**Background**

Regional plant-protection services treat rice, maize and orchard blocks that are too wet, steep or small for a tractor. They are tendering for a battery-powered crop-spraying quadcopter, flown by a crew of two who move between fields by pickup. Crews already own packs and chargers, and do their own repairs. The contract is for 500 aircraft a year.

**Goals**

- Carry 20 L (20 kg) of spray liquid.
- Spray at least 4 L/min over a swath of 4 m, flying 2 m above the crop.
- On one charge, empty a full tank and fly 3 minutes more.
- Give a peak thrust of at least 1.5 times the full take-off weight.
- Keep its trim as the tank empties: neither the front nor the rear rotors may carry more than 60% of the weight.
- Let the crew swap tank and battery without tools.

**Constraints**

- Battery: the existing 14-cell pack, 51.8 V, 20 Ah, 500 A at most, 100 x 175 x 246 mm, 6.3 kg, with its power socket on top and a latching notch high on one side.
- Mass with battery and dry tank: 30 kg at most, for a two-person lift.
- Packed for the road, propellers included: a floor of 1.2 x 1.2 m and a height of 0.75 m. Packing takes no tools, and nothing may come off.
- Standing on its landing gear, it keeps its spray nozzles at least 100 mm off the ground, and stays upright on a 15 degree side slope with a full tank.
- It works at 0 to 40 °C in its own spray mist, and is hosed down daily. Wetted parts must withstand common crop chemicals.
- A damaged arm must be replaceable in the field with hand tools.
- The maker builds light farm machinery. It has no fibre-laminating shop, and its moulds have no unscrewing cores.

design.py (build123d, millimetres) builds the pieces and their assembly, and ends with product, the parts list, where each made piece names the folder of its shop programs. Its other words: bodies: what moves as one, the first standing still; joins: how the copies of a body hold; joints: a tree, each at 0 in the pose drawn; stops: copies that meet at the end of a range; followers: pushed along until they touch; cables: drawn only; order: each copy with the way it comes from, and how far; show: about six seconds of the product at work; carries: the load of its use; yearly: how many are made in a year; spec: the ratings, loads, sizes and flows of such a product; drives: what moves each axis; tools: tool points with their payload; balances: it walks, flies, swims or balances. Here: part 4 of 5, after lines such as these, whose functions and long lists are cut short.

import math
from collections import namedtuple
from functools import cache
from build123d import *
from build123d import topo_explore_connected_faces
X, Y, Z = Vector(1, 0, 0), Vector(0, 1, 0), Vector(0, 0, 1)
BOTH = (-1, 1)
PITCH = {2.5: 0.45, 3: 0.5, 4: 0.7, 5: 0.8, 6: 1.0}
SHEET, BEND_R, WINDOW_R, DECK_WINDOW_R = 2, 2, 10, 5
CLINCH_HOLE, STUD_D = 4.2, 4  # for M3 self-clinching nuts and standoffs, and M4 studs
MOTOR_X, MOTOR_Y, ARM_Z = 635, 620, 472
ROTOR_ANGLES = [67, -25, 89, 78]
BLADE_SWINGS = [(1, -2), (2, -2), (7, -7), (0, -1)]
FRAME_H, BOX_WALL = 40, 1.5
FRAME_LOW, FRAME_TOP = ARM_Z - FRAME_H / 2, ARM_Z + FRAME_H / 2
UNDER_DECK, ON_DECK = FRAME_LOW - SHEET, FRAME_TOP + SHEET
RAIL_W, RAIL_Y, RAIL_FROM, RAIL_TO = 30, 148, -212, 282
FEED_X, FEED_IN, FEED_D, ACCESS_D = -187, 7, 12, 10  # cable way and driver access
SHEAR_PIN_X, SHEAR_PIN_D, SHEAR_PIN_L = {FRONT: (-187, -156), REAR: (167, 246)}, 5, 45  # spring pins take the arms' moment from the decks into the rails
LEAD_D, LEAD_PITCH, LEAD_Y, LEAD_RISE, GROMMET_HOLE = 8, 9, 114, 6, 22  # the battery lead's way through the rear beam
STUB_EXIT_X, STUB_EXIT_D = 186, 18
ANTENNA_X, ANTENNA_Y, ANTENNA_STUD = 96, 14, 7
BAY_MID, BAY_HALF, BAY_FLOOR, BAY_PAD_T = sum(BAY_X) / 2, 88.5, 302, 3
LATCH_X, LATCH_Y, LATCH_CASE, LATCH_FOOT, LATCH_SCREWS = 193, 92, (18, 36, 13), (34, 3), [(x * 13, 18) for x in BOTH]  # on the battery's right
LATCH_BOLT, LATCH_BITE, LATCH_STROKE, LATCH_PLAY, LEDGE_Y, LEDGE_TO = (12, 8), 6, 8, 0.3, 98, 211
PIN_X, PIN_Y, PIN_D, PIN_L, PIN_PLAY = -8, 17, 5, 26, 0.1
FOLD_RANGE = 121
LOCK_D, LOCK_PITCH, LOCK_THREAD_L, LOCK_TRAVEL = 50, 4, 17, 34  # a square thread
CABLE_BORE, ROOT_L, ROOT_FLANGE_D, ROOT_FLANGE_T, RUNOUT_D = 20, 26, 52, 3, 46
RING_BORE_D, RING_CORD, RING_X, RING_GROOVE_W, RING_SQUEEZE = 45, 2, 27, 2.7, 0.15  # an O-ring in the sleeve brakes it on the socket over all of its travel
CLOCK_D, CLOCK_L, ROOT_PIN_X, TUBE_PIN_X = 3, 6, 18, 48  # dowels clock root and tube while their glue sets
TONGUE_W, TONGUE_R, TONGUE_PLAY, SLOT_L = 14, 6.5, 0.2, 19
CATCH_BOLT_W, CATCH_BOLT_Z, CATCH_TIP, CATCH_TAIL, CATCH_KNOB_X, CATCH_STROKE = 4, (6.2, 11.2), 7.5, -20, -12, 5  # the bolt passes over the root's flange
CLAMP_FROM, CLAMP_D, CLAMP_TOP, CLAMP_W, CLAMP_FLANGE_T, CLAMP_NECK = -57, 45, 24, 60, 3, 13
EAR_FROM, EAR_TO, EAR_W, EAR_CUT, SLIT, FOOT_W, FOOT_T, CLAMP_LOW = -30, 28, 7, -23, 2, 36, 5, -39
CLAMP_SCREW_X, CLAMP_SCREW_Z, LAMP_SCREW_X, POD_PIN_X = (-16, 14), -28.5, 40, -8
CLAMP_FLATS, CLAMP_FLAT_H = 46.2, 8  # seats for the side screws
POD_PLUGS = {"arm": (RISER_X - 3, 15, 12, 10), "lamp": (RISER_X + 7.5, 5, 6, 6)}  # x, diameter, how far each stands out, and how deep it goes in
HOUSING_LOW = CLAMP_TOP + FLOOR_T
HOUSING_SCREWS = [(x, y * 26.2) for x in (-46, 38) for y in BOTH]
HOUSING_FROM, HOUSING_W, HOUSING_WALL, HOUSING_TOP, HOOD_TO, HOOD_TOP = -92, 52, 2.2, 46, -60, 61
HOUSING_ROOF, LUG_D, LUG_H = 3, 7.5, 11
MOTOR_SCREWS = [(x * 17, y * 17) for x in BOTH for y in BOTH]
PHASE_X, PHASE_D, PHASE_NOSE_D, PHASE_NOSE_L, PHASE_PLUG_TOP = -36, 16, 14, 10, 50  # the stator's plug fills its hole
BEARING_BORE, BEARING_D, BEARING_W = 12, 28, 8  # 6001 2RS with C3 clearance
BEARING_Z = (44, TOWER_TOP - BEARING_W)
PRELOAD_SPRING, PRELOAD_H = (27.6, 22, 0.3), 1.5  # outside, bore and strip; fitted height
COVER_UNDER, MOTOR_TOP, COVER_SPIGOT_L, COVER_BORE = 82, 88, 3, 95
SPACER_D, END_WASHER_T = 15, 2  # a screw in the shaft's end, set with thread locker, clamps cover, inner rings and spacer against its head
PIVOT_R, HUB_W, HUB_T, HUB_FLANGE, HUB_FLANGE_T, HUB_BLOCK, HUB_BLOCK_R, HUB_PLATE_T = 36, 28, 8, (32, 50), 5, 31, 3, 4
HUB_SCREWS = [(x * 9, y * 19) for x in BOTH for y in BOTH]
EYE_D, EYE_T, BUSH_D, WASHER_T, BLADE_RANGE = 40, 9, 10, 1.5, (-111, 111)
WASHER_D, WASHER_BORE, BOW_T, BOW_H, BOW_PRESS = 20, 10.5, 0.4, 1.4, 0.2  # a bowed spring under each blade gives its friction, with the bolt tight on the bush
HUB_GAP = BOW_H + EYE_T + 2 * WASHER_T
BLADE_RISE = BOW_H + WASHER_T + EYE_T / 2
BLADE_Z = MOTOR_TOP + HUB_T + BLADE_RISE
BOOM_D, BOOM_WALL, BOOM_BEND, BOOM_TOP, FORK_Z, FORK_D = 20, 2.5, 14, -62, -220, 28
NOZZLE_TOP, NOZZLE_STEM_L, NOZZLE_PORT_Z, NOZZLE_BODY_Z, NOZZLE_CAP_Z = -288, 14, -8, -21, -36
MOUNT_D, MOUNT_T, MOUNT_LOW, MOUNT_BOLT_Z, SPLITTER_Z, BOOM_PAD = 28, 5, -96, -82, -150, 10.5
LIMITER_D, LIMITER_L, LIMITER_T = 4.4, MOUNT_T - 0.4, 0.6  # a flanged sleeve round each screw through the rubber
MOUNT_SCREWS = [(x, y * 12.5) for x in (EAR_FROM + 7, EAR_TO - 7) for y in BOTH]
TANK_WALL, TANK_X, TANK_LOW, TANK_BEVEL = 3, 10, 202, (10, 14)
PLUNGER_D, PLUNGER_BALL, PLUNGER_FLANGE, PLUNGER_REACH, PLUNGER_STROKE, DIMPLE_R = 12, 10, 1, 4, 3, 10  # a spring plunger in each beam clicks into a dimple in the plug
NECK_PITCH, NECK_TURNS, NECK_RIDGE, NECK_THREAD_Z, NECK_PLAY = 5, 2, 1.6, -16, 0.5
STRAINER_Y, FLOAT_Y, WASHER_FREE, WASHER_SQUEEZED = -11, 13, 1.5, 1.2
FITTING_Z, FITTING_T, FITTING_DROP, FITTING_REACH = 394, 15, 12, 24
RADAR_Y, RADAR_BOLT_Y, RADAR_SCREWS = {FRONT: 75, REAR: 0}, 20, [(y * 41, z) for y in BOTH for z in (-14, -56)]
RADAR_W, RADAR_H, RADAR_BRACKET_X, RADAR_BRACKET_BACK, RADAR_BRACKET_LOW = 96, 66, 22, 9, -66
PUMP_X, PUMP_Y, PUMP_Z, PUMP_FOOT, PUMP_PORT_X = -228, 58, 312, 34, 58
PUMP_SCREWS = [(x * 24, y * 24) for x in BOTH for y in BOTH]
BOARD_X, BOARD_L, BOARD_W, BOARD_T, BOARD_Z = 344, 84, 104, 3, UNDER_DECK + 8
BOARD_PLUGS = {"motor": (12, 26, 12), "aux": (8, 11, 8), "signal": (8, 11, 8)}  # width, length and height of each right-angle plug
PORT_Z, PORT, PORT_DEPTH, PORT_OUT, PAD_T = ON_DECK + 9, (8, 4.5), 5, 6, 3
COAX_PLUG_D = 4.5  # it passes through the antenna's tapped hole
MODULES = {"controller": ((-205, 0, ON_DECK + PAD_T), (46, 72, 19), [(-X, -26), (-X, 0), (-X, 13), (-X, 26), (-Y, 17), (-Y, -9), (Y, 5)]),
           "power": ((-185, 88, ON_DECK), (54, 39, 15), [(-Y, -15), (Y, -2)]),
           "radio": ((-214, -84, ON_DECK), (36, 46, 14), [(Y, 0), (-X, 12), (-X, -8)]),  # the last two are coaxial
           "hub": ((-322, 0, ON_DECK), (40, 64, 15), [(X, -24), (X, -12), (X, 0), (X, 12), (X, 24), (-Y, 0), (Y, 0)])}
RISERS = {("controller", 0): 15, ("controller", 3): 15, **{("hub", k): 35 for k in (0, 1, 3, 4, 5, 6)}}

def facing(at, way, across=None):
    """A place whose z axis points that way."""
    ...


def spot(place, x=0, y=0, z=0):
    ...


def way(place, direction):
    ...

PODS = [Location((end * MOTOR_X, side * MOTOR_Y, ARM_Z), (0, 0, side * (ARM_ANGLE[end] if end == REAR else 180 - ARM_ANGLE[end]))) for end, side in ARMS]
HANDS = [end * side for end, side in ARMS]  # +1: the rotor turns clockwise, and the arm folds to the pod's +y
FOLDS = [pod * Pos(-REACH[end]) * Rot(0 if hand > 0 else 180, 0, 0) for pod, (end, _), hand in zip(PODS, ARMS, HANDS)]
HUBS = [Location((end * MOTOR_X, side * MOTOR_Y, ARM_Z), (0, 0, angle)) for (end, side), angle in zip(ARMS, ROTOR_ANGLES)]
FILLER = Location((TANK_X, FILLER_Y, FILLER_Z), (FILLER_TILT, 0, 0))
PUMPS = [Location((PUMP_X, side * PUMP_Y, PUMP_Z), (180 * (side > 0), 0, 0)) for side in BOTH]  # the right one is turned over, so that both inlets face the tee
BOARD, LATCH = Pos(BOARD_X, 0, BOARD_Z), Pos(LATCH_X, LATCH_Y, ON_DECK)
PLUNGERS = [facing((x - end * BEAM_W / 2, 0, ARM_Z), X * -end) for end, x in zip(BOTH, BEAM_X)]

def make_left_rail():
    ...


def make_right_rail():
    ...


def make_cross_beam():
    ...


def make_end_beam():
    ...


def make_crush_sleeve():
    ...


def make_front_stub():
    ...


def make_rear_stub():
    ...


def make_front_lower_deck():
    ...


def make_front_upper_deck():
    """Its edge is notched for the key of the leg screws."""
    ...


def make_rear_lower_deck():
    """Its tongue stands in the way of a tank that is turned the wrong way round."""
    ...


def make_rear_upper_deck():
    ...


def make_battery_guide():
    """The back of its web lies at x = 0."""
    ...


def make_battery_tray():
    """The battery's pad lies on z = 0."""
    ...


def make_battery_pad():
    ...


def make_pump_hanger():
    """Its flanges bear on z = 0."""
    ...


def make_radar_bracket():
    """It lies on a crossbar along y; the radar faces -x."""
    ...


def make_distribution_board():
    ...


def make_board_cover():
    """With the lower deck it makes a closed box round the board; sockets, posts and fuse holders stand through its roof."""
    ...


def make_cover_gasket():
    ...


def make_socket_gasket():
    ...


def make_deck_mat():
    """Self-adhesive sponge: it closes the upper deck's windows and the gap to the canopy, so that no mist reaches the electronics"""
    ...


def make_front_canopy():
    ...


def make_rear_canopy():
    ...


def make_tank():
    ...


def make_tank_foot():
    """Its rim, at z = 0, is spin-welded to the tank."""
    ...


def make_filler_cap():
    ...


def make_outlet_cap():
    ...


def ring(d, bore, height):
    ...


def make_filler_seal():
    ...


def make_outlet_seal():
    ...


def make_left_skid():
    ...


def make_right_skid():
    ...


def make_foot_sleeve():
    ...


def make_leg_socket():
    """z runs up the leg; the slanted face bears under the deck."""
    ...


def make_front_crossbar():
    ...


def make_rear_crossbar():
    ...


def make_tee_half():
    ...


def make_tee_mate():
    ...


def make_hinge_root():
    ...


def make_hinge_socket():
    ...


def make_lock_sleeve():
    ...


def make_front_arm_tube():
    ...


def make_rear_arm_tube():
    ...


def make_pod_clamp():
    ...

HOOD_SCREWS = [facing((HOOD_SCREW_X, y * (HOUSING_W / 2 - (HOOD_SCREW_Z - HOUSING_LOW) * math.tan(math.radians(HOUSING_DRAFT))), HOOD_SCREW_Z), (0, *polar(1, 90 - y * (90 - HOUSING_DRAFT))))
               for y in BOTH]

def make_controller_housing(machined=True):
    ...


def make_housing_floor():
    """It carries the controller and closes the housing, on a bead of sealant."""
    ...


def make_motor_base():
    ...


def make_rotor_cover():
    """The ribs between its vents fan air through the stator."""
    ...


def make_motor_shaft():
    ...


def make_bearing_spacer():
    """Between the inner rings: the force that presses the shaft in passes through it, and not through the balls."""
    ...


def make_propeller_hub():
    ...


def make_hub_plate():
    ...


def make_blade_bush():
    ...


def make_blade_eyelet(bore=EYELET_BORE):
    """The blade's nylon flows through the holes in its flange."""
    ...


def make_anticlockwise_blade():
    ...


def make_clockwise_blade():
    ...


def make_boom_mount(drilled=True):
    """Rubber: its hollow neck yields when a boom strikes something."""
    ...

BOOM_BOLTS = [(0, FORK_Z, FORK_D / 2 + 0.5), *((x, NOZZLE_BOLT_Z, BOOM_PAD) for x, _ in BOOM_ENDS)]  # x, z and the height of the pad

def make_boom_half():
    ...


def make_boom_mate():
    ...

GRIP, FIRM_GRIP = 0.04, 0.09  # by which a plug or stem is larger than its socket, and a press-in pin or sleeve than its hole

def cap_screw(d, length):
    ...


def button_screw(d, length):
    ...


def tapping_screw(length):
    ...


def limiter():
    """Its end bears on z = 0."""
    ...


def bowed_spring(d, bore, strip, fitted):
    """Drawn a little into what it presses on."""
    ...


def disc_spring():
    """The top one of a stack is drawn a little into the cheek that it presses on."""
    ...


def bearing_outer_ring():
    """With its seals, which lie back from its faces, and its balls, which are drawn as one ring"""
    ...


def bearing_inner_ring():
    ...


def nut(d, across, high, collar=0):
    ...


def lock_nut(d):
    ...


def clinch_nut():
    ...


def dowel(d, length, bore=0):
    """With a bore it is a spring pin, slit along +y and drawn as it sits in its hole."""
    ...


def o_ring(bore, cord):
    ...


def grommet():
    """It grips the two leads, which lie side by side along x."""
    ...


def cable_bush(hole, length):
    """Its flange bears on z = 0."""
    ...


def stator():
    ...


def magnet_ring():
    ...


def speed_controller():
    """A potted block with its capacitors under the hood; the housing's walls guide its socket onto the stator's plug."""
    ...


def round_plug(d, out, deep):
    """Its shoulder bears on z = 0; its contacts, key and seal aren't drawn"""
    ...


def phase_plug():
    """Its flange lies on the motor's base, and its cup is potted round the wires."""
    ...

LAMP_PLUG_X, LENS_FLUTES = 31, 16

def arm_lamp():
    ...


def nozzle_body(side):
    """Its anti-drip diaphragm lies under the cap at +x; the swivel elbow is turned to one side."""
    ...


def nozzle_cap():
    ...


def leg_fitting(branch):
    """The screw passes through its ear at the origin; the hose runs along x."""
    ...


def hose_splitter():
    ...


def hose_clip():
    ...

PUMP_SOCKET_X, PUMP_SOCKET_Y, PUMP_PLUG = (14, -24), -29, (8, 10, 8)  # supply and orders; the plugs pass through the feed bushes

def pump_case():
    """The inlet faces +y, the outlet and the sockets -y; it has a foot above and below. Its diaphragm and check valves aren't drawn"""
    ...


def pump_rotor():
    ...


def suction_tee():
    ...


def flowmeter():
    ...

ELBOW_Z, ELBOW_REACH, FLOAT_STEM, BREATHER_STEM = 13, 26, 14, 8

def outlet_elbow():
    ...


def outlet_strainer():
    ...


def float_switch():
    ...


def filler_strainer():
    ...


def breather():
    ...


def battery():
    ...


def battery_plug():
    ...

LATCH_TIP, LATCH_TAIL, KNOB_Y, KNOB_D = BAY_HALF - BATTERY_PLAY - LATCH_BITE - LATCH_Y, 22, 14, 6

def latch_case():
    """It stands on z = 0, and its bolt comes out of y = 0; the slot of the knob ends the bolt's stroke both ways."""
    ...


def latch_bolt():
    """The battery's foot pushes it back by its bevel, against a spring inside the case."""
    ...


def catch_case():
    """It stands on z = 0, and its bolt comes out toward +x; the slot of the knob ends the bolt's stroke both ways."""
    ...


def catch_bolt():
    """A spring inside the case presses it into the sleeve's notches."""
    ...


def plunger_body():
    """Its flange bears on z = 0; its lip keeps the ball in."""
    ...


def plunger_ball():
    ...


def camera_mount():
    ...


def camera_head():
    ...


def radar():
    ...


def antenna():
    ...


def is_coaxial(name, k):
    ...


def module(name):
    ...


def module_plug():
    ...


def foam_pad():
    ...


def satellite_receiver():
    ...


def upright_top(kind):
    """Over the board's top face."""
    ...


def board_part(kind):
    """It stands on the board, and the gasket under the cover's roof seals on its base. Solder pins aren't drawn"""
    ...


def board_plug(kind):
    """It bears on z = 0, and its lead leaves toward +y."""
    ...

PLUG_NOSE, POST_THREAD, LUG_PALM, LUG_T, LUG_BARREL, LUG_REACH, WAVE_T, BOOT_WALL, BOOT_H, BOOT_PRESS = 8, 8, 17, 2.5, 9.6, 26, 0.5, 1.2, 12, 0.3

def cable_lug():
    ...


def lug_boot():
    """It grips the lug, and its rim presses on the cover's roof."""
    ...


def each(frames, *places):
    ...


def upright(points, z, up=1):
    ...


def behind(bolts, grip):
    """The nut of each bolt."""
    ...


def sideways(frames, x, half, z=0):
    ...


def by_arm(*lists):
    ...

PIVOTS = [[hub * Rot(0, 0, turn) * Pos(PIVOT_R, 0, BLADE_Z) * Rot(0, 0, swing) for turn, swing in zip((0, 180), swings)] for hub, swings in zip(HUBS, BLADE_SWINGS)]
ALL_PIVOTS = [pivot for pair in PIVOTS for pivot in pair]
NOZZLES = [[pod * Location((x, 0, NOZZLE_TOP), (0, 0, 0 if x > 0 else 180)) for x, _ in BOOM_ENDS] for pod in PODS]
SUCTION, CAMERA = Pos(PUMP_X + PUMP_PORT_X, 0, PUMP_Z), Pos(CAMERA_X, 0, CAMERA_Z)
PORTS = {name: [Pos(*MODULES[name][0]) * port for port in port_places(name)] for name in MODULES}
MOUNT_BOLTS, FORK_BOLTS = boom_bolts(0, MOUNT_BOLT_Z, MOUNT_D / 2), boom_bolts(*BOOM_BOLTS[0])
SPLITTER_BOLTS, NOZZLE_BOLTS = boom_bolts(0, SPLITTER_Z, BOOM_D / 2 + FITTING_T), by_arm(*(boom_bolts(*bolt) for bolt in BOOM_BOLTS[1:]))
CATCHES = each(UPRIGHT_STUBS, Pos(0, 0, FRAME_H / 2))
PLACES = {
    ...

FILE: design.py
    "Pod clamp": PODS, "Clamp screw": each(PODS, *(facing((x, -EAR_W, CLAMP_SCREW_Z), -Y) for x in CLAMP_SCREW_X)), "Pod screw": sideways(PODS, POD_PIN_X, CLAMP_FLATS / 2),

    "Arm lamp": PODS, "Lamp screw": sideways(PODS, LAMP_SCREW_X, CLAMP_FLATS / 2),
    "Controller housing": PODS, "Speed controller": PODS, "Housing screw": each(PODS, *upright(HOUSING_SCREWS, CLAMP_TOP - CLAMP_FLANGE_T, -1)),
    "Motor base": PODS, "Motor screw": each(PODS, *upright(MOTOR_SCREWS, HOUSING_TOP - HOUSING_ROOF, -1)), "Stator": PODS,
    "Phase bush": each(PODS, Pos(PHASE_X)), "Housing floor": each(PODS, Pos(0, 0, CLAMP_TOP)), "Hood screw": each(PODS, *HOOD_SCREWS),
    **{f"{kind.capitalize()} plug": each(PODS, facing((x, 0, HOUSING_LOW), -Z)) for kind, (x, *_) in POD_PLUGS.items()},
    "Bearing outer ring": each(PODS, *(Pos(0, 0, z) for z in BEARING_Z)), "Bearing inner ring": each(PODS, *(Pos(0, 0, z) for z in BEARING_Z)),
    "Magnet ring": HUBS, "Rotor cover": HUBS, "Motor shaft": HUBS, "Bearing spacer": each(HUBS, Pos(0, 0, BEARING_Z[0] + BEARING_W)), "Preload spring": each(PODS, Pos(0, 0, BEARING_Z[1] - PRELOAD_H)),
    "Shaft washer": each(HUBS, Pos(0, 0, BEARING_Z[0] - END_WASHER_T)), "Shaft screw": each(HUBS, facing((0, 0, BEARING_Z[0] - END_WASHER_T), -Z)),
    "Propeller hub": each(HUBS, Pos(0, 0, MOTOR_TOP)), "Hub screw": each(HUBS, *upright(HUB_SCREWS, MOTOR_TOP + HUB_FLANGE_T)), "Hub plate": each(HUBS, Pos(0, 0, MOTOR_TOP + HUB_T + HUB_GAP)),
    "Clockwise blade": [pivot for pair, hand in zip(PIVOTS, HANDS) if hand > 0 for pivot in pair],
    "Anticlockwise blade": [pivot for pair, hand in zip(PIVOTS, HANDS) if hand < 0 for pivot in pair],
    "Blade eyelet": ALL_PIVOTS, "Blade bush": each(ALL_PIVOTS, Pos(0, 0, -BLADE_RISE)), "Blade spring": each(ALL_PIVOTS, Pos(0, 0, -BLADE_RISE)),
    "Blade washer": each(ALL_PIVOTS, Pos(0, 0, BOW_H - BLADE_RISE), Pos(0, 0, EYE_T / 2)), "Blade bolt": each(ALL_PIVOTS, Pos(0, 0, HUB_GAP + HUB_PLATE_T - BLADE_RISE)),
    "Mount sleeve": each(PODS, *upright(MOUNT_SCREWS, CLAMP_LOW, -1)), "Mount screw": each(PODS, *upright(MOUNT_SCREWS, CLAMP_LOW - LIMITER_L - LIMITER_T, -1)),
    "Boom mount": PODS, "Boom half": PODS, "Boom mate": PODS,
    "Boom bolt": by_arm(MOUNT_BOLTS, FORK_BOLTS), "Splitter bolt": SPLITTER_BOLTS, "Nozzle bolt": NOZZLE_BOLTS,
    "Boom nut": by_arm(behind(MOUNT_BOLTS, MOUNT_D), behind(FORK_BOLTS, 2 * BOOM_BOLTS[0][2]), behind(SPLITTER_BOLTS, BOOM_D + FITTING_T), *(behind(NOZZLE_BOLTS[k::2], 2 * BOOM_PAD) for k in (0, 1))),
    "Hose splitter": [pod * Pos(0, -hand * (BOOM_D + FITTING_T) / 2, SPLITTER_Z) for pod, hand in zip(PODS, HANDS)],
    "Left nozzle": [pair[hand < 0] for pair, hand in zip(NOZZLES, HANDS)], "Right nozzle": [pair[hand > 0] for pair, hand in zip(NOZZLES, HANDS)],
    "Nozzle cap": [nozzle * Pos(0, 0, NOZZLE_CAP_Z) for pair in NOZZLES for nozzle in pair],
}


def copies(piece, shape):
    return [place * shape for place in PLACES[piece]]


if __name__ == "__main__":
    assembly = Compound(children=[
        *copies("Left rail", make_left_rail()),  # Left rail
        *copies("Right rail", make_right_rail()),  # Right rail
        *copies("Cross beam", make_cross_beam()),  # Cross beam
        *copies("End beam", make_end_beam()),  # End beam
        *copies("Crush sleeve", make_crush_sleeve()),  # Crush sleeve
        *copies("Front stub", make_front_stub()),  # Front stub
        *copies("Rear stub", make_rear_stub()),  # Rear stub
        *copies("Front lower deck", make_front_lower_deck()),  # Front lower deck
        *copies("Rear lower deck", make_rear_lower_deck()),  # Rear lower deck
        *copies("Front upper deck", make_front_upper_deck()),  # Front upper deck
        *copies("Rear upper deck", make_rear_upper_deck()),  # Rear upper deck
        *copies("Battery guide", make_battery_guide()),  # Battery guide
        *copies("Battery tray", make_battery_tray()),  # Battery tray
        *copies("Battery pad", make_battery_pad()),  # Battery pad
        *copies("Pump hanger", make_pump_hanger()),  # Pump hanger
        *copies("Radar bracket", make_radar_bracket()),  # Radar bracket
        *copies("Distribution board", make_distribution_board()),  # Distribution board
        *copies("Board cover", make_board_cover()),  # Board cover
        *copies("Cover gasket", make_cover_gasket()),  # Cover gasket
        *copies("Socket gasket", make_socket_gasket()),  # Socket gasket
        *copies("Deck mat", make_deck_mat()),  # Deck mat
        *copies("Front canopy", make_front_canopy()),  # Front canopy
        *copies("Rear canopy", make_rear_canopy()),  # Rear canopy
        *copies("Tank", make_tank()),  # Tank
        *copies("Tank foot", make_tank_foot()),  # Tank foot
        *copies("Filler cap", make_filler_cap()),  # Filler cap
        *copies("Outlet cap", make_outlet_cap()),  # Outlet cap
        *copies("Filler seal", make_filler_seal()),  # Filler seal
        *copies("Outlet seal", make_outlet_seal()),  # Outlet seal
        *copies("Left skid", make_left_skid()),  # Left skid
        *copies("Right skid", make_right_skid()),  # Right skid
        *copies("Foot sleeve", make_foot_sleeve()),  # Foot sleeve
        *copies("Leg socket", make_leg_socket()),  # Leg socket
        *copies("Front crossbar", make_front_crossbar()),  # Front crossbar
        *copies("Rear crossbar", make_rear_crossbar()),  # Rear crossbar
        *copies("Tee half", make_tee_half()),  # Tee half
        *copies("Tee mate", make_tee_mate()),  # Tee mate
        *copies("Hinge root", make_hinge_root()),  # Hinge root
        *copies("Hinge socket", make_hinge_socket()),  # Hinge socket
        *copies("Lock sleeve", make_lock_sleeve()),  # Lock sleeve
        *copies("Front arm tube", make_front_arm_tube()),  # Front arm tube
        *copies("Rear arm tube", make_rear_arm_tube()),  # Rear arm tube
        *copies("Pod clamp", make_pod_clamp()),  # Pod clamp
        *copies("Controller housing", make_controller_housing()),  # Controller housing
        *copies("Housing floor", make_housing_floor()),  # Housing floor
        *copies("Motor base", make_motor_base()),  # Motor base
        *copies("Rotor cover", make_rotor_cover()),  # Rotor cover
        *copies("Motor shaft", make_motor_shaft()),  # Motor shaft
        *copies("Bearing spacer", make_bearing_spacer()),  # Bearing spacer
        *copies("Propeller hub", make_propeller_hub()),  # Propeller hub
        *copies("Hub plate", make_hub_plate()),  # Hub plate
        *copies("Blade bush", make_blade_bush()),  # Blade bush
        *copies("Blade eyelet", make_blade_eyelet()),  # Blade eyelet
        *copies("Clockwise blade", make_clockwise_blade()),  # Clockwise blade
        *copies("Anticlockwise blade", make_anticlockwise_blade()),  # Anticlockwise blade
        *copies("Boom mount", make_boom_mount()),  # Boom mount
        *copies("Boom half", make_boom_half()),  # Boom half
        *copies("Boom mate", make_boom_mate()),  # Boom mate
        *copies("Deck bolt", cap_screw(4, 50)),  # Deck bolt
        *copies("Deck nut", lock_nut(4)),  # Deck nut
        *copies("Shear pin", dowel(SHEAR_PIN_D + GRIP, SHEAR_PIN_L, SHEAR_PIN_D - 2)),  # Shear pin
        *copies("Stub screw", cap_screw(4, 8)),  # Stub screw
        *copies("Mouth screw", button_screw(3, 6)),  # Mouth screw
        *copies("Catch case", catch_case()),  # Catch case
        *copies("Catch bolt", catch_bolt()),  # Catch bolt
        *copies("Guide bolt", button_screw(4, 10)),  # Guide bolt
        *copies("Guide nut", lock_nut(4)),  # Guide nut
        *copies("Tray bolt", button_screw(4, 10)),  # Tray bolt
        *copies("Tray nut", lock_nut(4)),  # Tray nut
        *copies("Grommet", grommet()),  # Grommet
        *copies("Feed bush", cable_bush(FEED_D, SHEET + BOX_WALL + 1)),  # Feed bush
        *copies("Exit bush", cable_bush(STUB_EXIT_D, 3)),  # Exit bush
        *copies("Battery", battery()),  # Battery
        *copies("Battery plug", battery_plug()),  # Battery plug
        *copies("Latch case", latch_case()),  # Latch case
        *copies("Latch bolt", latch_bolt()),  # Latch bolt
        *copies("Latch screw", cap_screw(3, 8)),  # Latch screw
        *copies("Latch nut", clinch_nut()),  # Latch nut
        *copies("Tank plunger", plunger_body()),  # Tank plunger
        *copies("Plunger ball", plunger_ball()),  # Plunger ball
        *copies("Board standoff", ring(4.2, 3, BOARD_Z - UNDER_DECK)),  # Board standoff
        *copies("Board screw", cap_screw(3, 8)),  # Board screw
        *copies("Motor socket", board_part("motor")),  # Motor socket
        *copies("Motor plug", board_plug("motor")),  # Motor plug
        *copies("Aux socket", board_part("aux")),  # Aux socket
        *copies("Aux plug", board_plug("aux")),  # Aux plug
        *copies("Signal socket", board_part("signal")),  # Signal socket
        *copies("Signal plug", board_plug("signal")),  # Signal plug
        *copies("Terminal post", board_part("post")),  # Terminal post
        *copies("Cable lug", cable_lug()),  # Cable lug
        *copies("Lug washer", ring(16, 8.4, WAVE_T)),  # Lug washer
        *copies("Lug screw", button_screw(8, 12)),  # Lug screw
        *copies("Lug boot", lug_boot()),  # Lug boot
        *copies("Fuse holder", board_part("fuse")),  # Fuse holder
        *copies("Cover nut", clinch_nut()),  # Cover nut
        *copies("Cover screw", button_screw(3, 8)),  # Cover screw
        *copies("Flight controller", module("controller")),  # Flight controller
        *copies("Power module", module("power")),  # Power module
        *copies("Radio receiver", module("radio")),  # Radio receiver
        *copies("Spray hub", module("hub")),  # Spray hub
        *copies("Foam pad", foam_pad()),  # Foam pad
        *copies("Satellite receiver", satellite_receiver()),  # Satellite receiver
        *copies("Module plug", module_plug()),  # Module plug
        *copies("Antenna", antenna()),  # Antenna
        *copies("Antenna plug", round_plug(COAX_PLUG_D, PORT_OUT, PORT_DEPTH)),  # Antenna plug
        *copies("Camera mount", camera_mount()),  # Camera mount
        *copies("Camera head", camera_head()),  # Camera head
        *copies("Camera screw", cap_screw(3, 10)),  # Camera screw
        *copies("Camera nut", clinch_nut()),  # Camera nut
        *copies("Canopy screw", tapping_screw(9.5)),  # Canopy screw
        *copies("Hanger bolt", dowel(STUD_D, 12)),  # Hanger bolt
        *copies("Hanger nut", lock_nut(4)),  # Hanger nut
        *copies("Pump", pump_case()),  # Pump
        *copies("Pump rotor", pump_rotor()),  # Pump rotor
        *copies("Pump screw", cap_screw(4, 8)),  # Pump screw
        *copies("Pump plug", round_plug(*PUMP_PLUG)),  # Pump plug
        *copies("Suction tee", suction_tee()),  # Suction tee
        *copies("Flowmeter", flowmeter()),  # Flowmeter
        *copies("Hose tee", leg_fitting(True)),  # Hose tee
        *copies("Hose union", leg_fitting(False)),  # Hose union
        *copies("Fitting screw", tapping_screw(19)),  # Fitting screw
        *copies("Filler strainer", filler_strainer()),  # Filler strainer
        *copies("Breather", breather()),  # Breather
        *copies("Breather nut", nut(6, 10, 3)),  # Breather nut
        *copies("Elbow washer", ring(20, 14, WASHER_FREE)),  # Elbow washer
        *copies("Float washer", ring(16, 8, WASHER_FREE)),  # Float washer
        *copies("Outlet elbow", outlet_elbow()),  # Outlet elbow
        *copies("Outlet strainer", outlet_strainer()),  # Outlet strainer
        *copies("Float switch", float_switch()),  # Float switch
        *copies("Float nut", nut(8, 13, 4)),  # Float nut
        *copies("Leg screw", cap_screw(5, 12)),  # Leg screw
        *copies("Leg bolt", cap_screw(4, 40)),  # Leg bolt
        *copies("Leg nut", lock_nut(4)),  # Leg nut
        *copies("Bar bolt", cap_screw(4, 30)),  # Bar bolt
        *copies("Bar nut", lock_nut(4)),  # Bar nut
        *copies("Radar", radar()),  # Radar
        *copies("Radar screw", cap_screw(4, 8)),  # Radar screw
        *copies("Root screw", button_screw(5, 8)),  # Root screw
        *copies("Lock ring", o_ring(RING_BORE_D, RING_CORD)),  # Lock ring
        *copies("Hinge pin", dowel(PIN_D, PIN_L)),  # Hinge pin
        *copies("Fold spring", disc_spring()),  # Fold spring
        *copies("Root pin", dowel(CLOCK_D, CLOCK_L)),  # Root pin
        *copies("Tube pin", dowel(CLOCK_D, CLOCK_L)),  # Tube pin
        *copies("Hinge bush", cable_bush(CABLE_BORE, SLOT_L + 2)),  # Hinge bush
        *copies("Stop screw", cap_screw(2.5, 4)),  # Stop screw
        *copies("Hose clip", hose_clip()),  # Hose clip
        *copies("Clamp screw", cap_screw(4, 14)),  # Clamp screw
        *copies("Pod screw", button_screw(3, 5)),  # Pod screw
        *copies("Arm lamp", arm_lamp()),  # Arm lamp
        *copies("Lamp screw", tapping_screw(13)),  # Lamp screw
        *copies("Speed controller", speed_controller()),  # Speed controller
        *copies("Arm plug", round_plug(*POD_PLUGS["arm"][1:])),  # Arm plug
        *copies("Lamp plug", round_plug(*POD_PLUGS["lamp"][1:])),  # Lamp plug
        *copies("Housing screw", cap_screw(3, 10)),  # Housing screw
        *copies("Hood screw", button_screw(3, 4)),  # Hood screw
        *copies("Motor screw", cap_screw(4, 8)),  # Motor screw
        *copies("Phase bush", phase_plug()),  # Phase bush
        *copies("Stator", stator()),  # Stator
        *copies("Magnet ring", magnet_ring()),  # Magnet ring
        *copies("Bearing outer ring", bearing_outer_ring()),  # Bearing outer ring
        *copies("Bearing inner ring", bearing_inner_ring()),  # Bearing inner ring
        *copies("Preload spring", bowed_spring(*PRELOAD_SPRING, PRELOAD_H)),  # Preload spring
        *copies("Shaft washer", ring(SPACER_D, 5.3, END_WASHER_T)),  # Shaft washer
        *copies("Shaft screw", button_screw(5, 10)),  # Shaft screw
        *copies("Hub screw", cap_screw(4, 10)),  # Hub screw
        *copies("Blade spring", bowed_spring(WASHER_D, WASHER_BORE, BOW_T, BOW_H)),  # Blade spring
        *copies("Blade washer", ring(WASHER_D, WASHER_BORE, WASHER_T)),  # Blade washer
        *copies("Blade bolt", button_screw(6, 25)),  # Blade bolt
        *copies("Mount sleeve", limiter()),  # Mount sleeve
        *copies("Mount screw", cap_screw(3, 10)),  # Mount screw
        *copies("Boom bolt", cap_screw(3, 35)),  # Boom bolt
        *copies("Splitter bolt", cap_screw(3, 40)),  # Splitter bolt
        *copies("Nozzle bolt", cap_screw(3, 25)),  # Nozzle bolt
        *copies("Boom nut", lock_nut(3)),  # Boom nut
        *copies("Hose splitter", hose_splitter()),  # Hose splitter
        *copies("Left nozzle", nozzle_body(1)),  # Left nozzle
        *copies("Right nozzle", nozzle_body(-1)),  # Right nozzle
        *copies("Nozzle cap", nozzle_cap()),  # Nozzle cap
    ])


# ---------------------------------------------------------------- pieces

ANODISED, POWDER, RUBBER = "black anodised", "#17181a paint", "black rubber"
BLACK, WHITE, YELLOW, ORANGE, GREY, FITTING = "#18191c plastic", "#f4f4f0 plastic", "#f5d90a plastic", "#f08a1c plastic", "#3c3f47 plastic", "#b8b8b8 plastic"
MOTOR_UNIT = "frameless outrunner motor 9616, 100 rpm/V, 52 V 4200 W peak"
PUMP_UNIT = "diaphragm pump with brushless motor and driver 52 V 60 W, 5 L/min, 3.5 bar, 12 mm push-in inlet, 8 mm push-in outlet, IP67"
NOZZLE_UNIT = "spray nozzle with swivel elbow, anti-drip diaphragm valve, bayonet cap and flat-fan tip 110-015"
CAMERA_UNIT = "FPV camera with two lamps and tilt servo 12 V 8 W"
MOTOR_PAIR = "sealed two-pole connector pair 100 A, IP67, upright socket and right-angle plug"
AUX_PAIR = "sealed two-pole connector pair 10 A, IP67, upright socket and right-angle plug"
SIGNAL_PAIR = "sealed four-pole connector pair, IP67, upright socket and right-angle plug"
LATCH_UNIT = "spring slam latch with knob, 8 mm stroke, 8 N to 14 N, holds 400 N"
PLUNGER_UNIT = "press-in spring plunger 12 x 20 with a 10 mm ball, 3 mm stroke, 18 N to 28 N"
CATCH_UNIT = "spring bolt with knob, 4 x 5 mm bolt, 5 mm stroke, 5 N to 10 N, holds 200 N sideways"


def made(folder, material, finish, **more):
    return {"folder": folder, "material": material, "finish": finish, **more}


def unit(name, material, finish, grams, **more):
    return {"bought": name, "material": material, "finish": finish, "grams": grams, **more}


def stainless(name):
    return {"bought": name, "material": "stainless steel 304", "finish": "stainless steel"}


def male(d, pitch, start, end):
    return {"male": True, "d": d, "pitch": pitch, "from": start, "to": end}


def female(d, start, end, pitch=0):
    return {"male": False, "d": d, "pitch": pitch or PITCH[d], "from": start, "to": end}


# The lugs' screws have spring washers, and all other screws in tapped metal medium thread locker; the nuts of all bolts have nylon inserts.
PIECES = {
    "Left rail": made("left_rail", "aluminium 6061-T6", ANODISED),
    "Right rail": made("right_rail", "aluminium 6061-T6", ANODISED),
    "Cross beam": made("cross_beam", "aluminium 6061-T6", ANODISED),
    "End beam": made("end_beam", "aluminium 6061-T6", ANODISED),
    "Crush sleeve": made("crush_sleeve", "aluminium 6061-T6", "aluminium"),
    "Front stub": made("front_stub", "aluminium 6061-T6", ANODISED),
    "Rear stub": made("rear_stub", "aluminium 6061-T6", ANODISED),
    "Front lower deck": made("front_lower_deck", "aluminium 5052-H32", ANODISED),
    "Rear lower deck": made("rear_lower_deck", "aluminium 5052-H32", ANODISED),
    "Front upper deck": made("front_upper_deck", "aluminium 5052-H32", ANODISED),
    "Rear upper deck": made("rear_upper_deck", "aluminium 5052-H32", ANODISED),
    "Battery guide": made("battery_guide", "aluminium 5052-H32", ANODISED),
    "Battery tray": made("battery_tray", "aluminium 5052-H32", ANODISED),
    "Battery pad": made("battery_pad", "foam", RUBBER),
    "Pump hanger": made("pump_hanger", "aluminium 5052-H32", ANODISED),
    "Radar bracket": made("radar_bracket", "aluminium 5052-H32", ANODISED),
    "Distribution board": made("distribution_board", "FR4", "green"),
    "Board cover": made("board_cover", "PC-ABS V0", BLACK),
    "Cover gasket": made("cover_gasket", "foam", RUBBER),
    "Socket gasket": made("socket_gasket", "foam", RUBBER),
    "Deck mat": made("deck_mat", "foam", RUBBER),
    "Front canopy": made("front_canopy", "ASA", YELLOW),
    "Rear canopy": made("rear_canopy", "ASA", YELLOW),
    "Tank": made("tank", "HDPE", WHITE),
    "Tank foot": made("tank_foot", "HDPE", BLACK),
    "Filler cap": made("filler_cap", "PP", BLACK),
    "Outlet cap": made("outlet_cap", "PP", BLACK),
    "Filler seal": made("filler_seal", "foam", RUBBER),
    "Outlet seal": made("outlet_seal", "foam", RUBBER),
    "Left skid": made("left_skid", "aluminium 6061-T6", ANODISED),
    "Right skid": made("right_skid", "aluminium 6061-T6", ANODISED),
    "Foot sleeve": made("foot_sleeve", "rubber EPDM", RUBBER),
    "Leg socket": made("leg_socket", "aluminium 6061-T6", ANODISED),
    "Front crossbar": made("front_crossbar", "aluminium 6061-T6", ANODISED),
    "Rear crossbar": made("rear_crossbar", "aluminium 6061-T6", ANODISED),
    "Tee half": made("tee_half", "PA6-GF30", BLACK),
    "Tee mate": made("tee_mate", "PA6-GF30", BLACK),
    "Hinge root": made("hinge_root", "aluminium 7075-T6", ANODISED),
    "Hinge socket": made("hinge_socket", "aluminium 7075-T6", ANODISED),
    "Lock sleeve": made("lock_sleeve", "aluminium 6061-T6", ANODISED),
    "Front arm tube": made("front_arm_tube", "aluminium 6061-T6", ANODISED),
    "Rear arm tube": made("rear_arm_tube", "aluminium 6061-T6", ANODISED),
    "Pod clamp": made("pod_clamp", "aluminium 6061-T6", ANODISED),
    "Controller housing": made("controller_housing", "aluminium A380", POWDER),
    "Housing floor": made("housing_floor", "aluminium 5052-H32", ANODISED),
    "Motor base": made("motor_base", "aluminium 6061-T6", ANODISED),
    "Rotor cover": made("rotor_cover", "aluminium 6061-T6", ANODISED),
    "Motor shaft": made("motor_shaft", "stainless steel 420", "stainless steel"),
    "Bearing spacer": made("bearing_spacer", "stainless steel 303", "stainless steel"),
    "Propeller hub": made("propeller_hub", "aluminium 6061-T6", "aluminium"),
    "Hub plate": made("hub_plate", "aluminium 6061-T6", "aluminium"),
    "Blade bush": made("blade_bush", "stainless steel 303", "stainless steel"),
    "Blade eyelet": made("blade_eyelet", "aluminium 6061-T6", ANODISED),
    "Clockwise blade": made("clockwise_blade", "PA6-GF30", GREY),
    "Anticlockwise blade": made("anticlockwise_blade", "PA6-GF30", GREY),
    "Boom mount": made("boom_mount", "rubber EPDM", RUBBER),
    "Boom half": made("boom_half", "PA6-GF30", BLACK),
    "Boom mate": made("boom_mate", "PA6-GF30", BLACK),
    "Deck bolt": stainless("ISO4762 M4x50"),
    "Deck nut": stainless("ISO10511 M4"),
    "Shear pin": unit("slotted spring pin ISO 8752 5 x 45", "stainless spring steel 301", "stainless steel", 4.3),
    "Stub screw": stainless("ISO4762 M4x8"),
    "Mouth screw": stainless("ISO7380 M3x6"),
    "Catch case": unit(CATCH_UNIT, "acetal (POM)", BLACK, 7),
    "Catch bolt": unit(CATCH_UNIT, "aluminium 6061-T6", ANODISED, 3.5),
    "Guide bolt": stainless("ISO7380 M4x10"),
    "Guide nut": stainless("ISO10511 M4"),
    "Tray bolt": stainless("ISO7380 M4x10"),
    "Tray nut": stainless("ISO10511 M4"),
    "Grommet": unit("split strain-relief grommet for two 8 mm leads in a 22 mm hole", "rubber EPDM", RUBBER, 2),
    "Feed bush": unit("push-in cable bush for a 12 mm hole", "PA6", BLACK, 0.3),
    "Exit bush": unit("push-in cable bush for an 18 mm hole", "PA6", BLACK, 0.4),
    "Battery": unit("smart battery, lithium polymer 14S 51.8 V 20 Ah 1036 Wh, 25 C, with BMS protection and thermistor", "PC-ABS V0", "#e4e6ec plastic", 6300),
    "Battery plug": unit("keyed anti-spark battery plug 250 A, 400 A peak", "PA6", BLACK, 55),
    "Latch case": unit(LATCH_UNIT, "aluminium 6061-T6", ANODISED, 14),
    "Latch bolt": unit(LATCH_UNIT, "aluminium 6061-T6", ANODISED, 12),
    "Latch screw": stainless("ISO4762 M3x8"),
    "Latch nut": stainless("CLINCH M3"),
    "Tank plunger": unit(PLUNGER_UNIT, "acetal (POM)", BLACK, 2.5),
    "Plunger ball": unit(PLUNGER_UNIT, "stainless steel 420", "stainless steel", 4),
    "Board standoff": stainless("STANDOFF M3x8"),
    "Board screw": stainless("ISO4762 M3x8"),
    "Motor socket": unit(MOTOR_PAIR, "PA6", ORANGE, 9),
    "Motor plug": unit(MOTOR_PAIR, "PA6", ORANGE, 11),
    "Aux socket": unit(AUX_PAIR, "PA6", BLACK, 1.5),
    "Aux plug": unit(AUX_PAIR, "PA6", BLACK, 2),
    "Signal socket": unit(SIGNAL_PAIR, "PA6", BLACK, 1),
    "Signal plug": unit(SIGNAL_PAIR, "PA6", BLACK, 1.5),
    "Terminal post": unit("press-fit power terminal M8, 36 pins on a 2.54 grid, 350 A", "brass C360", "brass", 21, threads=[female(POST_THREAD, (0, 0, upright_top("post")), (0, 0, 1), 1.25)]),
    "Cable lug": unit("crimp cable lug 16 mm2 M8", "copper", "copper", 10),
    "Lug washer": stainless("DIN137 M8"),
    "Lug screw": stainless("ISO7380 M8x12"),
    "Lug boot": unit("insulating boot for an M8 lug", "rubber EPDM", RUBBER, 2, flexible=True),
    "Fuse holder": unit("sealed upright fuse holder, IP67, with a ceramic fuse 5 x 20, 5 A, that breaks 1500 A at 150 V DC", "PA6", BLACK, 6),
    "Cover nut": stainless("CLINCH M3"),
    "Cover screw": stainless("ISO7380 M3x8"),
    "Flight controller": unit("flight controller with IMU, barometer and separate safety processor 5 V 5 W", "aluminium 6061-T6", ANODISED, 87),
    "Power module": unit("power module 60 V to 5 V and 12 V, 40 W", "aluminium 6061-T6", ANODISED, 41),
    "Radio receiver": unit("radio and video link 2.4 GHz 12 V 3 W", "aluminium 6061-T6", ANODISED, 45),
    "Spray hub": unit("CAN hub and spray controller 12 V 2 W", "ABS", BLACK, 45),
    "Foam pad": unit("adhesive damping pad 3 mm", "foam", RUBBER, 2),
    "Satellite receiver": unit("GNSS receiver with compass 5 V 1 W", "ABS", BLACK, 35),
    "Module plug": unit("sealed signal plug, IP67, keyed", "PA6", BLACK, 0.5),
    "Antenna": unit("whip antenna 2.4 GHz with a 1/4-36 stud and a pigtail", "TPU", RUBBER, 12, threads=[male(6.35, 0.7, (0, 0, 0), (0, 0, ANTENNA_STUD))]),
    "Antenna plug": unit("MMCX coaxial plug on the antenna's pigtail", "brass C360", "brass", 0.6),
    "Camera mount": unit(CAMERA_UNIT, "ABS", BLACK, 85),
    "Camera head": unit(CAMERA_UNIT, "ABS", BLACK, 40),
    "Camera screw": stainless("ISO4762 M3x10"),
    "Camera nut": stainless("CLINCH M3"),
    "Canopy screw": stainless("TAPPING 2.9x9.5"),
    "Hanger bolt": stainless("STUD M4x12"),
    "Hanger nut": stainless("ISO10511 M4"),
    "Pump": unit(PUMP_UNIT, "PP", BLACK, 290, threads=[female(4, (x, y, z * PUMP_FOOT), (x, y, z * (PUMP_FOOT - 7))) for x, y in PUMP_SCREWS for z in BOTH]),
    "Pump rotor": unit(PUMP_UNIT, "steel C45", "steel", 70),
    "Pump screw": stainless("ISO4762 M4x8"),
    "Pump plug": unit("sealed plug 8 mm, 5 A, IP67, keyed", "PA6", BLACK, 1.5),
    "Suction tee": unit("plug-in stem tee 12 mm", "acetal (POM)", BLACK, 16),
    "Flowmeter": unit("turbine flowmeter 0.5 to 10 L/min, 12 mm push-in, 5 V", "acetal (POM)", BLACK, 45),
    "Hose tee": unit("push-in tee 8 mm with mounting ear", "acetal (POM)", FITTING, 14),
    "Hose union": unit("push-in union 8 mm with mounting ear", "acetal (POM)", FITTING, 10),
    "Fitting screw": stainless("TAPPING 2.9x19"),
    "Filler strainer": unit("filler strainer basket 86 mm, 40 mesh", "PP", WHITE, 20),
    "Breather": unit("tank breather valve M6", "acetal (POM)", WHITE, 2, threads=[male(6, 1, (0, 0, 0), (0, 0, -BREATHER_STEM))]),
    "Breather nut": stainless("ISO4035 M6"),
    "Elbow washer": unit("sealing washer 14 x 20 x 1.5", "rubber EPDM", RUBBER, 0.3),
    "Float washer": unit("sealing washer 8 x 16 x 1.5", "rubber EPDM", RUBBER, 0.3),
    "Outlet elbow": unit("bulkhead elbow M14 with self-sealing 12 mm quick coupling", "acetal (POM)", BLACK, 18, threads=[male(14, 1.5, (0, 0, 1), (0, 0, -10))]),
    "Outlet strainer": unit("suction strainer M14, 50 mesh", "PP", WHITE, 6, threads=[female(14, (0, 0, 0), (0, 0, -10), 1.5)]),
    "Float switch": unit("float level switch M8, 5 V, with a sealed plug on its stem", "PP", WHITE, 10, threads=[male(8, 1.25, (0, 0, 0), (0, 0, FLOAT_STEM))]),
    "Float nut": stainless("ISO4035 M8"),
    "Leg screw": stainless("ISO4762 M5x12"),
    "Leg bolt": stainless("ISO4762 M4x40"),
    "Leg nut": stainless("ISO10511 M4"),
    "Bar bolt": stainless("ISO4762 M4x30"),
    "Bar nut": stainless("ISO10511 M4"),
    "Radar": unit("radar module 24 GHz, CAN, 12 V 2 W", "PC", BLACK, 95, threads=[female(4, (-RADAR_BRACKET_X, y, z), (-RADAR_BRACKET_X - 7, y, z)) for y, z in RADAR_SCREWS]),
    "Radar screw": stainless("ISO4762 M4x8"),
    "Root screw": stainless("ISO7380 M5x8"),
    "Lock ring": {"bought": "ORING 45x2", "material": "rubber EPDM"},
    "Hinge pin": unit("hardened dowel pin ISO 8734 5 m6 x 26", "stainless steel 420", "stainless steel", 4),
    "Fold spring": unit("disc spring DIN 2093 A 10, 10 x 5.2 x 0.5, 0.75 high when free, 190 N at 0.65", "stainless spring steel 301", "stainless steel", 0.2, flexible=True),
    "Root pin": stainless("ISO2338 3x6"),
    "Tube pin": stainless("ISO2338 3x6"),
    "Hinge bush": unit("push-in cable bush for a 20 mm hole", "PA6", BLACK, 1.2),
    "Stop screw": stainless("ISO4762 M2.5x4"),
    "Hose clip": unit("cable tie with hose saddle", "PA6", BLACK, 1.5, flexible=True),
    "Clamp screw": stainless("ISO4762 M4x14"),
    "Pod screw": stainless("ISO7380 M3x5"),
    "Arm lamp": unit("navigation lamp for 40 mm tube, LED 12 V 1 W", "PC", "#b4ecc4 plastic", 24),
    "Lamp screw": stainless("TAPPING 2.9x13"),
    "Speed controller": unit("potted sensorless FOC speed controller 14S 80 A, 120 A peak, with sealed sockets", "PA6", BLACK, 130),
    "Arm plug": unit("sealed plug 15 mm with two 100 A and four signal contacts, IP67, keyed", "PA6", BLACK, 8),
    "Lamp plug": unit("sealed two-pole plug 5 mm, IP67, keyed", "PA6", BLACK, 0.5),
    "Housing screw": stainless("ISO4762 M3x10"),
    "Hood screw": stainless("ISO7380 M3x4"),
    "Motor screw": stainless("ISO4762 M4x8"),
    "Phase bush": unit("sealed three-pole plug 100 A, IP67, keyed, with a flange, for a 16 mm hole", "PA6", BLACK, 9),
    "Stator": unit(MOTOR_UNIT, "electrical steel M270-35A", "copper", 440),
    "Magnet ring": unit(MOTOR_UNIT, "mild steel S235", POWDER, 200),
    "Bearing outer ring": {"bought": "BEARING 6001"},
    "Bearing inner ring": {"bought": "BEARING 6001"},
    "Preload spring": unit("bearing preload spring washer 22 x 27.6 x 0.3, 3 high when free, 60 N at 1.5", "stainless spring steel 301", "stainless steel", 0.5, flexible=True),
    "Shaft washer": unit("thick washer DIN 7349 M5, 5.3 x 15 x 2", "stainless steel 304", "stainless steel", 2.4),
    "Shaft screw": stainless("ISO7380 M5x10"),
    "Hub screw": stainless("ISO4762 M4x10"),
    "Blade spring": unit("curved spring washer 10.5 x 20 x 0.4, 2.2 high when free, 45 N at 1.4", "stainless spring steel 301", "stainless steel", 0.7, flexible=True),
    "Blade washer": unit("thrust washer 10.5 x 20 x 1.5", "acetal (POM)", WHITE, 0.5),
    "Blade bolt": stainless("ISO7380 M6x25"),
    "Mount sleeve": unit("flanged compression limiter M3", "stainless steel 304", "stainless steel", 0.4),
    "Mount screw": stainless("ISO4762 M3x10"),
    "Boom bolt": stainless("ISO4762 M3x35"),
    "Splitter bolt": stainless("ISO4762 M3x40"),
    "Nozzle bolt": stainless("ISO4762 M3x25"),
    "Boom nut": stainless("ISO10511 M3"),
    "Hose splitter": unit("push-in Y splitter 8 mm", "acetal (POM)", BLACK, 14),
    "Left nozzle": unit(NOZZLE_UNIT, "acetal (POM)", BLACK, 28),
    "Right nozzle": unit(NOZZLE_UNIT, "acetal (POM)", BLACK, 28),
    "Nozzle cap": unit(NOZZLE_UNIT, "acetal (POM)", YELLOW, 6),
}


def names(*pieces):
    return [f"{piece}-{k + 1}" for piece in pieces for k in range(len(PLACES[piece]))]


def share(k, *pieces, of=4):
    """The copies of each piece that belong to the k-th arm, pump or side."""
    return [name for piece in pieces for n, name in enumerate(names(piece)) if n * of // len(PLACES[piece]) == k]


def place_of(name):
    piece, _, number = name.rpartition("-")
    return PLACES[piece][int(number) - 1]


def xyz(vector):
    return [round(value, 4) for value in vector]


# ---------------------------------------------------------------- bodies and joints

CORNERS = ["front left", "front right", "rear left", "rear right"]
SIDES = ["left", "right"]
STUB_NAMES, TUBE_NAMES = names("Front stub", "Rear stub"), names("Front arm tube", "Rear arm tube")
BLADE_NAMES = [share(k // 2, "Clockwise blade" if hand > 0 else "Anticlockwise blade", of=2) for k, hand in enumerate(HANDS)]
ON_ARM = ["Hinge socket", "Stop screw", "Hose clip", "Pod clamp", "Clamp screw", "Pod screw", "Arm lamp", "Lamp screw", "Controller housing", "Speed controller", "Housing screw", "Motor base",
          "Hood screw", "Housing floor", "Arm plug", "Lamp plug", "Fold spring", "Tube pin", "Motor screw", "Phase bush", "Stator", "Bearing outer ring", "Preload spring",
          "Boom mount", "Mount sleeve", "Mount screw", "Boom half", "Boom mate", "Boom bolt", "Splitter bolt", "Nozzle bolt",
          "Boom nut", "Hose splitter", "Left nozzle", "Right nozzle", "Nozzle cap"]
ON_ROTOR = ["Magnet ring", "Rotor cover", "Motor shaft", "Bearing spacer", "Shaft washer", "Shaft screw", "Bearing inner ring", "Propeller hub", "Hub screw", "Hub plate", "Blade bush", "Blade spring", "Blade washer", "Blade bolt"]
ON_TANK = ["Tank", "Tank foot", "Filler strainer", "Outlet seal", "Outlet cap", "Outlet elbow", "Elbow washer", "Outlet strainer", "Float switch", "Float washer", "Float nut"]
LOCK_TURNS = LOCK_TRAVEL / LOCK_PITCH * 360  # the sleeve leaves its thread after about four turns and slides the rest
STOWED_SWING, LIFT_OUT = 85, 360
ROTOR_RPM, PUMP_RPM = 3600, 3000
TANK_BAR, SPRAY_BAR = 0.08, 3.5  # the tank breathes, and bears only its head of liquid at 2 g


def stowed(k):
    """The propeller folded, both blades pointing along the arm."""
    across = (PODS[k].orientation.Z + 90 - ROTOR_ANGLES[k] + 180) % 360 - 180
    return {f"{CORNERS[k]} rotor": round(across), **{f"{CORNERS[k]} blade {n + 1}": turn * STOWED_SWING - swing for n, (turn, swing) in enumerate(zip(BOTH, BLADE_SWINGS[k]))}}


BODIES = {"frame": ["Left rail-1"], "tank": names(*ON_TANK), "filler cap": names("Filler cap", "Filler seal", "Breather", "Breather nut"), "battery": ["Battery-1", "Battery plug-1"], "camera": ["Camera head-1"],
          "latch bolt": ["Latch bolt-1"]}

JOINTS = [{"name": "tank lift", "type": "slide", "on": "frame", "moves": "tank", "at": [TANK_X, 0, FRAME_TOP], "axis": xyz(Z), "range": [0, LIFT_OUT], "comes_out": True, "holds_by": ["Plunger ball-1", "Tank-1"]},
          {"name": "filler cap", "type": "screw", "on": "tank", "moves": "filler cap", "at": xyz(FILLER.position), "axis": xyz(way(FILLER, Z)), "pitch": NECK_PITCH, "range": [0, 360 * (NECK_TURNS + 1.5)],
           "comes_out": True, "holds_by": ["Filler seal-1", "Tank-1"]},
          {"name": "battery lift", "type": "slide", "on": "frame", "moves": "battery", "at": [BAY_MID, 0, BAY_FLOOR], "axis": xyz(Z), "range": [0, LIFT_OUT], "comes_out": True,
           "after": {"battery latch": LATCH_STROKE}, "holds_by": ["Latch bolt-1", "Battery-1"]},
          {"name": "battery latch", "type": "slide", "on": "frame", "moves": "latch bolt", "at": xyz(spot(LATCH, 0, KNOB_Y, LATCH_FOOT[1] + LATCH_BOLT[1] / 2)), "axis": xyz(Y), "range": [0, LATCH_STROKE],
           "holds_by": ["Latch case-1", "Latch bolt-1"]},
          {"name": "camera tilt", "type": "hinge", "on": "frame", "moves": "camera", "at": xyz(CAMERA.position), "axis": xyz(-Y), "range": [-30, 90]}]
STOPS = [{"joint": "tank lift", "at": 0, "between": ["Tank-1", "Left rail-1"]}, {"joint": "battery lift", "at": 0, "between": ["Battery-1", "Battery pad-1"]},
         *({"joint": "battery latch", "at": at, "between": ["Latch bolt-1", "Latch case-1"]} for at in (0, LATCH_STROKE))]
FOLLOWERS = []
DRIVES = [{"joint": "camera tilt", "by": ["Camera mount-1", "Camera head-1"], "rated": 0.1, "peak": 0.2, "speed": 60}]
for k, detent in enumerate(("front tank detent", "rear tank detent")):
    BODIES[detent] = share(k, "Plunger ball", of=2)
    JOINTS.append({"name": detent, "type": "slide", "on": "frame", "moves": detent, "at": xyz(PLUNGERS[k].position), "axis": xyz(way(PLUNGERS[k], -Z)), "range": [0, PLUNGER_STROKE]})
    STOPS += [{"joint": detent, "at": at, "between": share(k, "Plunger ball", "Tank plunger", of=2)} for at in (0, PLUNGER_STROKE)]
    FOLLOWERS.append({"joint": detent, "between": [*BODIES[detent], "Tank-1"], "toward": -1})
for k, side in enumerate(SIDES):
    BODIES[f"{side} pump shaft"] = share(k, "Pump rotor", of=2)
    JOINTS.append({"name": f"{side} pump", "type": "hinge", "on": "frame", "moves": f"{side} pump shaft", "at": xyz(PUMPS[k].position), "axis": xyz(X)})
    DRIVES.append({"joint": f"{side} pump", "by": share(k, "Pump", "Pump rotor", of=2), "rated": 0.15, "peak": 0.3, "speed": PUMP_RPM * 6})
for k, corner in enumerate(CORNERS):
    arm, rotor, fold, lock, catch = (f"{corner} {word}" for word in ("arm", "rotor", "fold", "lock", "catch"))
    BODIES |= {arm: [TUBE_NAMES[k], *share(k, *ON_ARM)], f"{corner} sleeve": share(k, "Lock sleeve", "Lock ring"), rotor: share(k, *ON_ROTOR), catch: share(k, "Catch bolt")}
    JOINTS += [{"name": fold, "type": "hinge", "on": "frame", "moves": arm, "at": xyz(spot(FOLDS[k], PIN_X, PIN_Y)), "axis": xyz(way(FOLDS[k], Z)), "range": [0, FOLD_RANGE],
                "after": {lock: LOCK_TURNS, **stowed(k), **stowed(k % 2)}, "holds_by": [share(k, "Fold spring")[-1], *share(k, "Hinge root")]},
               {"name": lock, "type": "screw", "on": arm, "moves": f"{corner} sleeve", "at": xyz(FOLDS[k].position), "axis": xyz(way(FOLDS[k], X)), "pitch": LOCK_PITCH, "range": [0, LOCK_TURNS],
                "comes_out": True, "after": {catch: CATCH_STROKE}, "holds_by": share(k, "Lock ring", "Hinge socket")},
               {"name": catch, "type": "slide", "on": "frame", "moves": catch, "at": xyz(spot(CATCHES[k], CATCH_KNOB_X, 0, sum(CATCH_BOLT_Z) / 2)), "axis": xyz(way(CATCHES[k], -X)),
                "range": [0, CATCH_STROKE], "holds_by": share(k, "Catch case", "Catch bolt")},
               {"name": rotor, "type": "hinge", "on": arm, "moves": rotor, "at": xyz(spot(HUBS[k], z=BLADE_Z)), "axis": xyz(Z)}]
    STOPS += [*({"joint": fold, "at": at, "between": share(k, "Hinge socket", "Hinge root")} for at in (0, FOLD_RANGE)), {"joint": lock, "at": 0, "between": share(k, "Lock sleeve", "Hinge socket")},
              {"joint": lock, "at": LOCK_TURNS, "between": share(k, "Lock sleeve", "Stop screw")[:2]},
              *({"joint": catch, "at": at, "between": share(k, "Catch case", "Catch bolt")} for at in (0, CATCH_STROKE))]
    DRIVES.append({"joint": rotor, "by": share(k, "Stator", "Magnet ring"), "rated": 5, "peak": 10, "speed": ROTOR_RPM * 6})
    for n, (name, swing) in enumerate(zip(BLADE_NAMES[k], BLADE_SWINGS[k])):
        blade_joint, ends = f"{corner} blade {n + 1}", [limit - swing for limit in BLADE_RANGE]
        BODIES[blade_joint] = [name, *share(2 * k + n, "Blade eyelet", of=8)]
        JOINTS.append({"name": blade_joint, "type": "hinge", "on": rotor, "moves": blade_joint, "at": xyz(PIVOTS[k][n].position), "axis": xyz(Z), "range": ends,
                       "holds_by": [share(2 * k + n, "Blade washer", of=8)[1], name]})
        STOPS += [{"joint": blade_joint, "at": at, "between": [name, f"Propeller hub-{k + 1}"]} for at in ends]


def joined(first, second, how):
    """Joins each of the first copies to its share of the second."""
    return [[name, second[n * len(second) // len(first)], how] for n, name in enumerate(first)]


MODULE_NAMES = dict(zip(MODULES, names("Flight controller", "Power module", "Radio receiver", "Spray hub")))
JOINS = [*joined(names("Hinge root"), STUB_NAMES, "glue"), *joined(TUBE_NAMES, names("Hinge socket"), "glue"), *joined(names("Hinge pin"), names("Hinge root"), "glue"),
         *joined(names("Root pin"), names("Hinge root"), "glue"), *joined(names("Tube pin"), names("Hinge socket"), "glue"),
         *joined(names("Pod clamp"), TUBE_NAMES, "clamp"), *joined(names("Hose clip"), TUBE_NAMES, "clamp"),
         *joined(names("Speed controller"), names("Housing floor"), "glue"), *joined(names("Housing floor"), names("Controller housing"), "glue"),  # a heat-conducting adhesive pad, and silicone sealant
         *joined(names("Arm plug"), names("Speed controller"), "press"), *joined(names("Lamp plug"), names("Speed controller"), "press"),
         *joined(names("Hinge bush"), names("Hinge root"), "press"), *joined(names("Exit bush"), names("Front stub", "Rear lower deck"), "press"),
         *joined(names("Stator"), names("Motor base"), "glue"), *joined(names("Bearing outer ring")[::2], names("Motor base"), "press"), *joined(names("Bearing inner ring"), names("Motor shaft"), "press"),
         *joined(names("Motor shaft"), names("Rotor cover"), "press"), *joined(names("Magnet ring"), names("Rotor cover"), "glue"),
         *joined([name for pair in BLADE_NAMES for name in pair], names("Blade eyelet"), "overmould"),
         *joined(names("Phase bush"), names("Motor base"), "glue"), *joined(names("Phase bush"), names("Controller housing"), "glue"),  # epoxy, and silicone sealant
         *joined(names("Feed bush"), names("Front lower deck", "Front upper deck"), "press"), *joined(names("Feed bush"), names("Left rail", "Right rail") * 2, "press"),
         *joined(names("Shear pin"), names("Left rail", "Right rail") * 4, "press"),
         *(join for level in ("lower", "upper") for join in joined(names("Shear pin"), names(f"Front {level} deck", f"Rear {level} deck"), "press")),
         *joined(names("Board standoff", "Cover nut"), names("Rear lower deck"), "press"), *joined(names("Latch nut"), names("Rear upper deck"), "press"),
         *joined(names("Hanger bolt", "Camera nut"), names("Front lower deck"), "press"), *joined(names("Tank plunger"), names("Cross beam")[:2], "press"),
         *joined(names("Grommet"), names("Cross beam")[2:], "press"),
         *joined(names("Motor socket", "Aux socket", "Signal socket", "Fuse holder"), names("Distribution board"), "solder"),
         *joined(names("Terminal post"), names("Distribution board"), "press"), *joined(names("Lug boot"), names("Cable lug"), "press"),
         *joined(names("Foam pad", "Power module", "Radio receiver", "Spray hub", "Deck mat"), names("Front upper deck"), "glue"), ["Battery pad-1", "Battery tray-1", "glue"],  # adhesive pads
         ["Flight controller-1", "Foam pad-1", "glue"], ["Satellite receiver-1", "Spray hub-1", "glue"],
         *([plug, owner, "press"] for plug, owner in zip(names("Module plug"), (MODULE_NAMES[name] for name in MODULES for k in range(len(PORTS[name])) if not is_coaxial(name, k)))),
         *joined(names("Antenna plug"), names("Radio receiver"), "press"), *joined(names("Pump plug"), names("Pump"), "press"),
         *joined(names("Pump"), names("Suction tee"), "press"), ["Flowmeter-1", "Suction tee-1", "press"], ["Battery plug-1", "Battery-1", "press"],
         *joined(names("Filler seal", "Outlet seal"), names("Filler cap", "Outlet cap"), "press"),
         *joined(names("Foot sleeve"), names("Left skid", "Right skid"), "press"), *joined(names("Tank foot"), names("Tank"), "weld")]  # the feet are spin-welded


# ---------------------------------------------------------------- cables and hoses

def cable(d, finish, *legs):
    """Straights between corners, each corner bent at a little over three diameters; legs: (body, corners)."""
    corners = [(body, Vector(point)) for body, points in legs for point in points]
    bend, through = 3.1 * d, [(*corners[0], corners[1][1] - corners[0][1])]
    for (_, before), (body, here), (_, after) in zip(corners, corners[1:], corners[2:]):
        into, out = (here - before).normalized(), (after - here).normalized()
        half = math.acos(min(into.dot(out), 1)) / 2
        reach = max(bend * math.tan(half), d / 2)
        middle = [(body, here + (out - into).normalized() * (bend / math.cos(half) - bend), into + out)] if half > math.pi / 7 else []
        through += [(body, here - into * reach, into), *middle, (body, here + out * reach, out)]
    through.append((*corners[-1], corners[-1][1] - corners[-2][1]))
    apart = [now for last, now in zip([None, *through], through) if last is None or (now[1] - last[1]).length > 0.6]
    return {"d": d, "finish": finish, "through": [[body, xyz(at), xyz(along.normalized())] for body, at, along in apart]}


def in_frame(place, *points):
    return [spot(place, *point) for point in points]


def board_lead(kind, k, straight):
    """The way of a lead out of its plug on the distribution board."""
    _, long, high = BOARD_PLUGS[kind]
    return in_frame(PLACES[f"{kind.capitalize()} plug"][k], (0, long / 2, high / 2), (0, long / 2 + straight, high / 2))


def port_lead(name, k, straight=0):
    return in_frame(PORTS[name][k], (0, 0, PORT_OUT), (0, 0, PORT_OUT + (straight or RISERS[name, k])))


AUX_D, SIGNAL_D, COAX_D, PHASE_WIRE_D = 4, 3, 2.5, 6.5
LEAD_Z, AUX_Z, MAIN_Z, CROSSING_Y = ARM_Z - 7, ARM_Z - 0.5, ARM_Z + LEAD_RISE, 99  # levels at which the leads cross each other
RED, CLEAR_HOSE = "#b02018 plastic", "#e9ebec plastic"


def along_rail(side, z):
    """Forward through a rail: inside the crush sleeves and the shear pins, and outside the key's way to the leg screws."""
    swerves = [(244, 0), (226, 7), (211, 7), (184, 0), (-96, 0), (-122, 7), (-138, 7), (-154, 0)]
    return [(x, side * (RAIL_Y + out), z) for x, out in swerves]


def plug_end(kind):
    x, _, out, _ = POD_PLUGS[kind]
    return x, HOUSING_LOW - out


def through_arm(k, aside, sag, swing):
    """From the arm's plug down into the tube, and along it in waves, whose slack of about 50 mm the fold draws out."""
    y, (x, z) = HANDS[k] * aside, plug_end("arm")
    waves = [(-29, y, sag), *((-60 - 44 * n, y, swing * (-1) ** n) for n in range(5)), (-268, y, sag)]
    return f"{CORNERS[k]} arm", [*in_frame(PODS[k], (x, y, z), (x, y, sag), *waves), *in_frame(FOLDS[k], (64, aside, 0), (36, aside, 0))]


def lamp_lead(k):
    """Its loop lets the lamp stand out of the tube while it is plugged in."""
    (x, z), low, aside = plug_end("lamp"), -12, 15.6
    return f"{CORNERS[k]} arm", in_frame(PODS[k], (x, 0, z), (x, 0, low), (x, aside, low), (x, aside, 4), (LAMP_PLUG_X, aside, 4))
